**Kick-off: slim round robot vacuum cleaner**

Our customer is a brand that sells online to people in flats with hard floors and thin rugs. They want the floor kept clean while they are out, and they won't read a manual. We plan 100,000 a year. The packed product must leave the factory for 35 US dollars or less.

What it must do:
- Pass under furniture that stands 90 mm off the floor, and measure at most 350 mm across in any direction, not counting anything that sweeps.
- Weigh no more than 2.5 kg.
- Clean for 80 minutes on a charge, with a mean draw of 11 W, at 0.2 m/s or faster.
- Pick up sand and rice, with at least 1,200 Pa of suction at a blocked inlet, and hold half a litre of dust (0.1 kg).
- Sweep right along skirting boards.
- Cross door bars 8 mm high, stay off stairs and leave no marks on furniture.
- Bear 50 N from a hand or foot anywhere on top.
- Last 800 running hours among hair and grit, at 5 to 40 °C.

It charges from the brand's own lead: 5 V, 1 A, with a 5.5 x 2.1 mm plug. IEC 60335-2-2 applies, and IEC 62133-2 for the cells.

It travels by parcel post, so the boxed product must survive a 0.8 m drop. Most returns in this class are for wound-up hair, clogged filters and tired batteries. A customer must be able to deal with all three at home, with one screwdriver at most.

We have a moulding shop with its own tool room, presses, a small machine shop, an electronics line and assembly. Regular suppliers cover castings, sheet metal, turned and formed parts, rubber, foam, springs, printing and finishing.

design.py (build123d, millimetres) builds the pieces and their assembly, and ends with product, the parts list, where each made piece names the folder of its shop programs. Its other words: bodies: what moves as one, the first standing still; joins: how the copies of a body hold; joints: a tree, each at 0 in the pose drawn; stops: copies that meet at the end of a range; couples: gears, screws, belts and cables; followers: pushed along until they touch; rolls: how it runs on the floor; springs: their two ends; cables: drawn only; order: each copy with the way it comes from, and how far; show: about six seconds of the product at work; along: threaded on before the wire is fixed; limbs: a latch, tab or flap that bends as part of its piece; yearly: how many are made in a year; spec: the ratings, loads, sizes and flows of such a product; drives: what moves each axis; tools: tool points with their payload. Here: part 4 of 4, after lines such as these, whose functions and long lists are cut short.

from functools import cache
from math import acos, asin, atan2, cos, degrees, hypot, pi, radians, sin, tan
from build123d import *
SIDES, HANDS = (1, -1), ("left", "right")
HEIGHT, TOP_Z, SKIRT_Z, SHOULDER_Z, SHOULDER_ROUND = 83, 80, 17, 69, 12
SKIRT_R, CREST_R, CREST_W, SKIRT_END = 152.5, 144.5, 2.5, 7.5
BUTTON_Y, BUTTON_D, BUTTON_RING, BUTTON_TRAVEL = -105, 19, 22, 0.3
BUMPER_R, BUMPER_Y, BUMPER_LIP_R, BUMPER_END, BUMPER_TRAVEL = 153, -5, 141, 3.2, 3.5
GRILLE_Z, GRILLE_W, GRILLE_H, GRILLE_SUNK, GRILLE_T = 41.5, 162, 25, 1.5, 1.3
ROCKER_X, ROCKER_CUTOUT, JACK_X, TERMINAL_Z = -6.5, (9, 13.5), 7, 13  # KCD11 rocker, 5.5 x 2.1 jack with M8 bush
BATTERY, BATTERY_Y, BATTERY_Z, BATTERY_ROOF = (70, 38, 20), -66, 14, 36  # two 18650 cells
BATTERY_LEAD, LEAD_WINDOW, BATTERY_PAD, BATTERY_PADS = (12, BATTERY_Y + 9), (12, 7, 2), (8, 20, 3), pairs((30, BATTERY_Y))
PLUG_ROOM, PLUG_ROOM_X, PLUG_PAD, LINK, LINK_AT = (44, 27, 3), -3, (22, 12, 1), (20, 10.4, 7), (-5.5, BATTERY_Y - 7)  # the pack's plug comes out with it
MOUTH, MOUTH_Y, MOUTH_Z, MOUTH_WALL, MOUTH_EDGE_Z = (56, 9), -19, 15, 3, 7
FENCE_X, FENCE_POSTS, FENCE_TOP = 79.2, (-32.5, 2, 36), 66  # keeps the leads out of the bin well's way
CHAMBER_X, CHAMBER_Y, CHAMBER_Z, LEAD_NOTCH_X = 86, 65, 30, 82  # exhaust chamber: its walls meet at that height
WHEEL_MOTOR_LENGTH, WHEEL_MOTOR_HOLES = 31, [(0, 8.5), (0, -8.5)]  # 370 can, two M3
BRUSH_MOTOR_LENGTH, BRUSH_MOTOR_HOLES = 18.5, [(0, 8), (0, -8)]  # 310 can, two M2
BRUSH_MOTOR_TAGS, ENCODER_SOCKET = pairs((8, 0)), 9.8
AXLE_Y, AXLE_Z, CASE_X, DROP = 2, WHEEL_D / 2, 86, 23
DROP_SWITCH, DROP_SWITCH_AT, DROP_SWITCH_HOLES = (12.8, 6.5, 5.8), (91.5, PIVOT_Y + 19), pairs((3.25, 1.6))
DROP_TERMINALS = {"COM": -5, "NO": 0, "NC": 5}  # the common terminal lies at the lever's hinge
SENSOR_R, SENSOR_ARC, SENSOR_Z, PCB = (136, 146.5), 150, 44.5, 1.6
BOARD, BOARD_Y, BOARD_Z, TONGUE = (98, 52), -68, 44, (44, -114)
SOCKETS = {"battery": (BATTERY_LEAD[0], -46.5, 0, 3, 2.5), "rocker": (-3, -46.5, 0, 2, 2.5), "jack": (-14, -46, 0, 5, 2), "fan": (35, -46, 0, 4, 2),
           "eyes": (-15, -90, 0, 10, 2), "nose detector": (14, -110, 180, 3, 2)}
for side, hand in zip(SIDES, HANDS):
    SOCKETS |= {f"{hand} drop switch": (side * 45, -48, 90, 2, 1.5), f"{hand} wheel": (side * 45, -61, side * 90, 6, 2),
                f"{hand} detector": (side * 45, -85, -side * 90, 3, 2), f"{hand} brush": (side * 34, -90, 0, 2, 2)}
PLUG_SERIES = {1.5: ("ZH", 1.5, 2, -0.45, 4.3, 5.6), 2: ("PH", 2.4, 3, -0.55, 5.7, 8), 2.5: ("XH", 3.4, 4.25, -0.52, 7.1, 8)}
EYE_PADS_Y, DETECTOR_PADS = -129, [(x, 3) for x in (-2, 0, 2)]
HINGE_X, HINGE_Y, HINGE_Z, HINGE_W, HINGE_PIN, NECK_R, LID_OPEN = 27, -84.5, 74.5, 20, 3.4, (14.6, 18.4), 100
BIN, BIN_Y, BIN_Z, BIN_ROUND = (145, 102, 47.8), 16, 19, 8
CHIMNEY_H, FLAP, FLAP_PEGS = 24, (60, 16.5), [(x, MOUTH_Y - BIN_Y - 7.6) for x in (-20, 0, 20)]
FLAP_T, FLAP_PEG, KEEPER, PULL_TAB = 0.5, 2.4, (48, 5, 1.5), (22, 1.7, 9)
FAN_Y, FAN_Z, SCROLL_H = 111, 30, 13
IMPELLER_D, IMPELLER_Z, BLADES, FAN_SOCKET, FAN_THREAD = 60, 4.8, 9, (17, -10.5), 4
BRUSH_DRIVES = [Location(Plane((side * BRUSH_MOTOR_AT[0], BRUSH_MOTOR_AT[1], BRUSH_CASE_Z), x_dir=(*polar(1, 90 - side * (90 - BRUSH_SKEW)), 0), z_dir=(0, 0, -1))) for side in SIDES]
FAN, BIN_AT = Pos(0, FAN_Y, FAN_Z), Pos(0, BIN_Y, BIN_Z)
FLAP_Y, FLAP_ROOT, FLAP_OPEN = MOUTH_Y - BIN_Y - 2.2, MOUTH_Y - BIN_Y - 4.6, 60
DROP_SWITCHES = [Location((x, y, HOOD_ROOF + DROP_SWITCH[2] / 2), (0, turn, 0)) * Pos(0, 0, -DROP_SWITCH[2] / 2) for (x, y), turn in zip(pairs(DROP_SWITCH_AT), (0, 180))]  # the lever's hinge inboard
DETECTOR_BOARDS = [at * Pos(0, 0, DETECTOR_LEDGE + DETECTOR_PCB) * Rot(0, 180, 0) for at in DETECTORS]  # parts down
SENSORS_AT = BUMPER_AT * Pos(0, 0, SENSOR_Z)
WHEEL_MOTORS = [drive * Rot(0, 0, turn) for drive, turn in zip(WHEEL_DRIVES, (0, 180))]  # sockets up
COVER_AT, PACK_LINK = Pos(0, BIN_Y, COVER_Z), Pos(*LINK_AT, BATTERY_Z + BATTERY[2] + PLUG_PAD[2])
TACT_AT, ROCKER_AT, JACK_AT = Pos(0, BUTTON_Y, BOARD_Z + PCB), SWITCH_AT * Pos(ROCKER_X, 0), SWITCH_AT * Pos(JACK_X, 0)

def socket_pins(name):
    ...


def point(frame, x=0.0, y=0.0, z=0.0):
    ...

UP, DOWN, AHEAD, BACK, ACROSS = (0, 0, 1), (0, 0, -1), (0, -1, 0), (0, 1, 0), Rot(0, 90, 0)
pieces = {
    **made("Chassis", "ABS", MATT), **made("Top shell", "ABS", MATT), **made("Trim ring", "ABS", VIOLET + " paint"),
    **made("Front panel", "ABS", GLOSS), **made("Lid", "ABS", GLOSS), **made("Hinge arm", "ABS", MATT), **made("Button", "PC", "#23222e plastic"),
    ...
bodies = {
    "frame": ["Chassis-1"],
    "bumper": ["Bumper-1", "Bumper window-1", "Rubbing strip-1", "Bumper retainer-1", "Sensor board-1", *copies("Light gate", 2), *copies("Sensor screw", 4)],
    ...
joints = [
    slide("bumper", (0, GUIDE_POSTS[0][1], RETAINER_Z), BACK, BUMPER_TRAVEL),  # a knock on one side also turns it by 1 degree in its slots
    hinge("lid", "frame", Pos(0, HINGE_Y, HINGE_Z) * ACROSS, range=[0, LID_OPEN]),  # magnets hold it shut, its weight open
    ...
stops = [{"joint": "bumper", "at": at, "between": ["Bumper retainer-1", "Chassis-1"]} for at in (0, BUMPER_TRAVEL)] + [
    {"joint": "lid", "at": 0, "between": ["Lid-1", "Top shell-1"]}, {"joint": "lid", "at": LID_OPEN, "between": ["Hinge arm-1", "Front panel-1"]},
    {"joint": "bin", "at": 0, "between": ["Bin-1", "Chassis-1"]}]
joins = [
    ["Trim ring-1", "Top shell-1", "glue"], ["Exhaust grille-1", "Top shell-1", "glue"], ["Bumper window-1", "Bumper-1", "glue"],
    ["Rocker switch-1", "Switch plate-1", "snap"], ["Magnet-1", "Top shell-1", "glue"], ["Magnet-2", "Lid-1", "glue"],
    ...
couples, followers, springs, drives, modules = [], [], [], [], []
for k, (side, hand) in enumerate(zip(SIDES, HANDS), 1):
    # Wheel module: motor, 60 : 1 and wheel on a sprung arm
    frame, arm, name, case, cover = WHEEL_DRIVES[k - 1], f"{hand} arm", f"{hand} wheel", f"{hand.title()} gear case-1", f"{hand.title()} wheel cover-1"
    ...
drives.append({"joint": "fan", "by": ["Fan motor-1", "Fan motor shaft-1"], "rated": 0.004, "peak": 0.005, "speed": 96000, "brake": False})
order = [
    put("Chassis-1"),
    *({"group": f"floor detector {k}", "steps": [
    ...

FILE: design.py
# Rails: BAT, the 7.4 V pack, through the slow 3 A fuse and the rocker to VM; VM, 1.5 A mean, 4.7 A for the instant that all motors start;
#   a 9 V suppressor clamps VM when the robot is pushed along with the rocker off.
#   3.3 V, AMS1117 from VM or from the jack through a diode each, 0.06 A mean, 0.25 A in a flash; VIN, 5 V 1 A from the jack through a resettable fuse, a crowbar suppressor and a series diode
#   to the step-up charger, which feeds the pack ahead of the rocker and reads its thermistor.
# Lamps under the button: red (charging, faults), green (full) and blue (running), from the controller, which the jack keeps alive with the rocker off.
# Wheel motors: a DRV8837 each (1.8 A, stall 1.2 A), Hall encoders to the controller; six cores each, "wheel".
# Brush motors: an AO3400A and a freewheel diode each (stall 0.5 A); two cores each, "brush". Both return through a 0.68 ohm shunt,
#   0.14 V running and 0.41 V with one jammed; the controller stops them after half a second over 0.3 V.
# Fan: its own driver on VM (1.15 A, limited to 1.3 A), with speed input and tacho output; four cores, "fan".
# Drop switches: NC to a controller input and COM to ground, so a dropped wheel or a broken lead stops all drives; two cores each. The rocker cuts all drives.
# Floor detectors and eyes: diodes pulsed by an AO3400A; light gates: always lit. Signals to the controller; three cores each, "detector"; ten, "eyes".
# Core n of each lead joins pin n of its socket to contact n of its part. The jack's two cores have a five-way plug, which fits no other socket.
RUN_Z, LANE_X, WELL_Y = 61.5, FENCE_X + 1.6, BIN_Y - BIN[1] / 2 - 6.5  # leads run ahead of the bin well and outside the fence
CORES = ["red", "black", "yellow", "white", "blue", "green"]


def lead(d, colour, corners, body):
    """A wire from corner to corner, bent to 3.5 diameters; its far end is on body."""
    through = [(corners[0], (corners[1] - corners[0]).normalized())]
    for a, b, c in zip(corners, corners[1:], corners[2:]):
        into, out = (b - a).normalized(), (c - b).normalized()
        cut = 3.5 * d * tan(radians(into.get_angle(out) / 2))
        through += [(b - into * cut, into), (b + out * cut, out)]
    points = [["frame", *([round(v, 3) for v in vector] for vector in stop)] for stop in (*through, (corners[-1], out))]
    points[-1][0] = body
    return {"d": d, "finish": f"{colour} plastic", "through": points}


def harness(socket, d, ends, way=(), step=(0, 0, 0), run=RUN_Z, body="frame"):
    """The cores of a plug. They rise to the height run, follow way a step apart, and each then takes its own last corners."""
    cores, top = [], BOARD_Z + PCB + PLUG_SERIES[SOCKETS[socket][-1]][-1]
    for k, (pin, end) in enumerate(zip(socket_pins(socket), ends)):
        shift = Vector(step) * (k - (len(ends) - 1) / 2)
        corners = [Vector(*pin, top), Vector(*pin, run + shift.Z), *(Vector(corner) + shift for corner in way), *map(Vector, end)]
        cores.append(lead(d, CORES[k % len(CORES)], corners, body))
    return cores


def from_above(at, z=RUN_Z):
    return [(at[0], at[1], z), at]


def from_inside(frame, y, reach, z):
    """Down behind the switch plate and out to a terminal."""
    return [*from_above(point(frame, 0, y, -TERMINAL_Z - reach), z), point(frame, 0, y, -TERMINAL_Z)]


def detector_pads(k):
    return [point(DETECTOR_BOARDS[k], x, y) for x, y in DETECTOR_PADS]


fan_pins = [point(FAN, FAN_SOCKET[0], 2 * k - 3, FAN_SOCKET[1]) for k in range(4)]
link_pins = [[point(PACK_LINK, end * LINK[0] / 2, 2.5 - 2.5 * k, LINK[2] / 2) for k in range(3)] for end in SIDES]
pack_tails = [[(x, y, z), (x - 5.1 - 1.5 * k, y, z), (x - 5.1 - 1.5 * k, BATTERY_Y + 5.5 + 1.5 * k, z), (-3, BATTERY_Y + 5.5 + 1.5 * k, z), (1.5, BATTERY_Y + 5.5 + 1.5 * k, BATTERY_Z + BATTERY[2])]
              for k, (x, y, z) in enumerate(link_pins[1])]  # slack to draw the pack out and unplug it
eye_pads = [point(SENSORS_AT, x - SOCKETS["eyes"][0], EYE_PADS_Y, PCB) for x, _ in socket_pins("eyes")]
cables = [
    *harness("battery", 1.4, [[*from_above((x, BATTERY_LEAD[1], end[2])), (x, *end[1:]), end] for (x, _), end in zip(socket_pins("battery"), link_pins[0])]),
    *(lead(1.4, colour, [Vector(corner) for corner in tail], "frame") for colour, tail in zip(CORES, pack_tails)),
    *harness("rocker", 1.4, [from_inside(ROCKER_AT, way * 2.6, 7.5 - way * 1.5, RUN_Z + way * 0.8) for way in (-1, 1)],
             [(-12, WELL_Y, RUN_Z), (4 - LANE_X, WELL_Y, RUN_Z), (-LANE_X, WELL_Y + 4, RUN_Z), (-LANE_X, 48, RUN_Z), (-100, 48, RUN_Z)], (0, 0, 1.6)),
    *harness("jack", 1.3, [from_inside(JACK_AT, way * 1.5, 6 - way, RUN_Z + way * 0.8) for way in (-1, 1)],
             [(-30, WELL_Y - 2.5, RUN_Z), (4.5 - LANE_X, WELL_Y - 2.5, RUN_Z), (-1.5 - LANE_X, WELL_Y + 3.5, RUN_Z), (-1.5 - LANE_X, 43, RUN_Z)], (0, 0, 1.6)),
    *harness("fan", 1.1, [[(x + 12, y, z), (x, y, z)] for x, y, z in fan_pins],
             [(46, WELL_Y, RUN_Z), (LEAD_NOTCH_X - 5, WELL_Y, RUN_Z), (LEAD_NOTCH_X, WELL_Y + 5, RUN_Z), (LEAD_NOTCH_X, 48, RUN_Z), (LEAD_NOTCH_X, 48, CHAMBER_Z - 2.8),
              (LEAD_NOTCH_X, CHAMBER_Y + 9, CHAMBER_Z - 2.8), (52, FAN_Y, CHAMBER_Z - 2.8)], (0, 1.2, 1.2)),
    *harness("eyes", 0.9, [[(x, -112, 60), (pad[0], -127, 60), *from_above(pad, 60)] for (x, _), pad in zip(socket_pins("eyes"), eye_pads)], run=60, body="bumper"),
    *harness("nose detector", 0.9, [from_above(pad, 34) for pad in detector_pads(0)], [(14, -119, 58), (14, -119, 34)], (-2, 0, 0), 58),
]
for k, (side, hand) in enumerate(zip(SIDES, HANDS)):
    encoder = [point(WHEEL_MOTORS[k], 1.5 * n - 3.75, ENCODER_SOCKET, -WHEEL_MOTOR_LENGTH - 3.6) for n in range(6)]
    tags = [point(BRUSH_DRIVES[k], -side * x, y, -BRUSH_MOTOR_LENGTH - 2) for x, y in BRUSH_MOTOR_TAGS]  # crossed on one side: the brushes turn opposite ways
    (nc, y, z), (com, _, _) = (point(DROP_SWITCHES[k], DROP_TERMINALS[name], DROP_SWITCH[1] / 2 + 3.2, DROP_SWITCH[2] / 2) for name in ("NC", "COM"))
    lane, upper, lower = side * 83.6, z + 0.55, z - 0.55
    cables += harness(f"{hand} wheel", 0.9, [from_above(at, 57.5) for at in encoder], run=57.5, body=f"{hand} arm")
    cables += harness(f"{hand} brush", 1.1, [from_above(tag, 66.5) for tag in tags], run=66.5)
    cables += harness(f"{hand} drop switch", 1, [[(lane, y + 7, upper), (nc, y + 7, upper), (nc, y, upper)], [(lane, y - 3, lower), (com, y, lower)]],
                      [(lane, -48, z)], (0, 0, -1.2), z)
    cables += harness(f"{hand} detector", 0.9, [from_above(pad, 33 - side * (n - 1)) for n, pad in enumerate(detector_pads(k + 1))],
                      [(side * 50, -97, 58), (side * 50, -97, 46), (side * 76, -85, 46), (side * 90, -75.5, 46), (side * 114, -75.5, 33)], (-0.8, side * 0.8, -side * 0.8), 58)

product = {
    "name": "Robot vacuum cleaner", "yearly": 100000,
    "pieces": pieces, "bodies": bodies, "joins": joins, "joints": joints, "stops": stops, "couples": couples, "followers": followers,
    "springs": springs, "drives": drives, "cables": cables, "order": order,
    "rolls": {"along": list(AHEAD), "wheels": [["left wheel", "Tyre-1"], ["right wheel", "Tyre-2"], ["caster roller", "Caster roller-1"]]},
    "limbs": [{"name": "flap", "of": "Inlet flap-1", "box": [[-FLAP[0], FLAP_ROOT, -1], [FLAP[0], FLAP_Y + FLAP[1], 2]],
               "at": point(BIN_AT, 0, FLAP_ROOT, CHIMNEY_H + FLAP_T / 2), "axis": [1, 0, 0], "range": [0, FLAP_OPEN]}],
    "tools": [{"on": "Bin-1", "at": point(BIN_AT, z=20), "payload_kg": 0.1}],
    "show": [
        {"move": {"button": BUTTON_TRAVEL}, "seconds": 0.3},
        {"move": {"button": 0, "flap": FLAP_OPEN, "fan": 720}, "seconds": 0.3},
        {"move": {"roll": 300, "left brush": 1440, "right brush": -1440, "fan": 7200}, "seconds": 2, "steady": True},
        {"move": {"bumper": BUMPER_TRAVEL}, "seconds": 0.2},
        {"move": {"bumper": 0, "roll": 150, "caster": 180, "left brush": 2160, "right brush": -2160, "fan": 10800}, "seconds": 1, "steady": True},
        {"move": {"left arm": DROP, "right arm": DROP, "flap": 0}, "seconds": 0.6},
        {"move": {"left arm": 0, "right arm": 0}, "seconds": 0.4},
        {"move": {"lid": LID_OPEN}, "seconds": 1},
        {"move": {"bin handle": 90}, "seconds": 0.5},
        {"move": {"bin": 64}, "seconds": 1},
    ],
    "spec": {"size": [306, 306, HEIGHT], "grams": 2000, "volts": 7.4, "watts": 11, "run_hours": 1.33,
             "flows": [{"of": "air", "in": [0, MOUTH_Y, MOUTH_Z], "out": [0, SKIRT_R - GRILLE_SUNK, GRILLE_Z], "open": {"flap": FLAP_OPEN}}]},
}
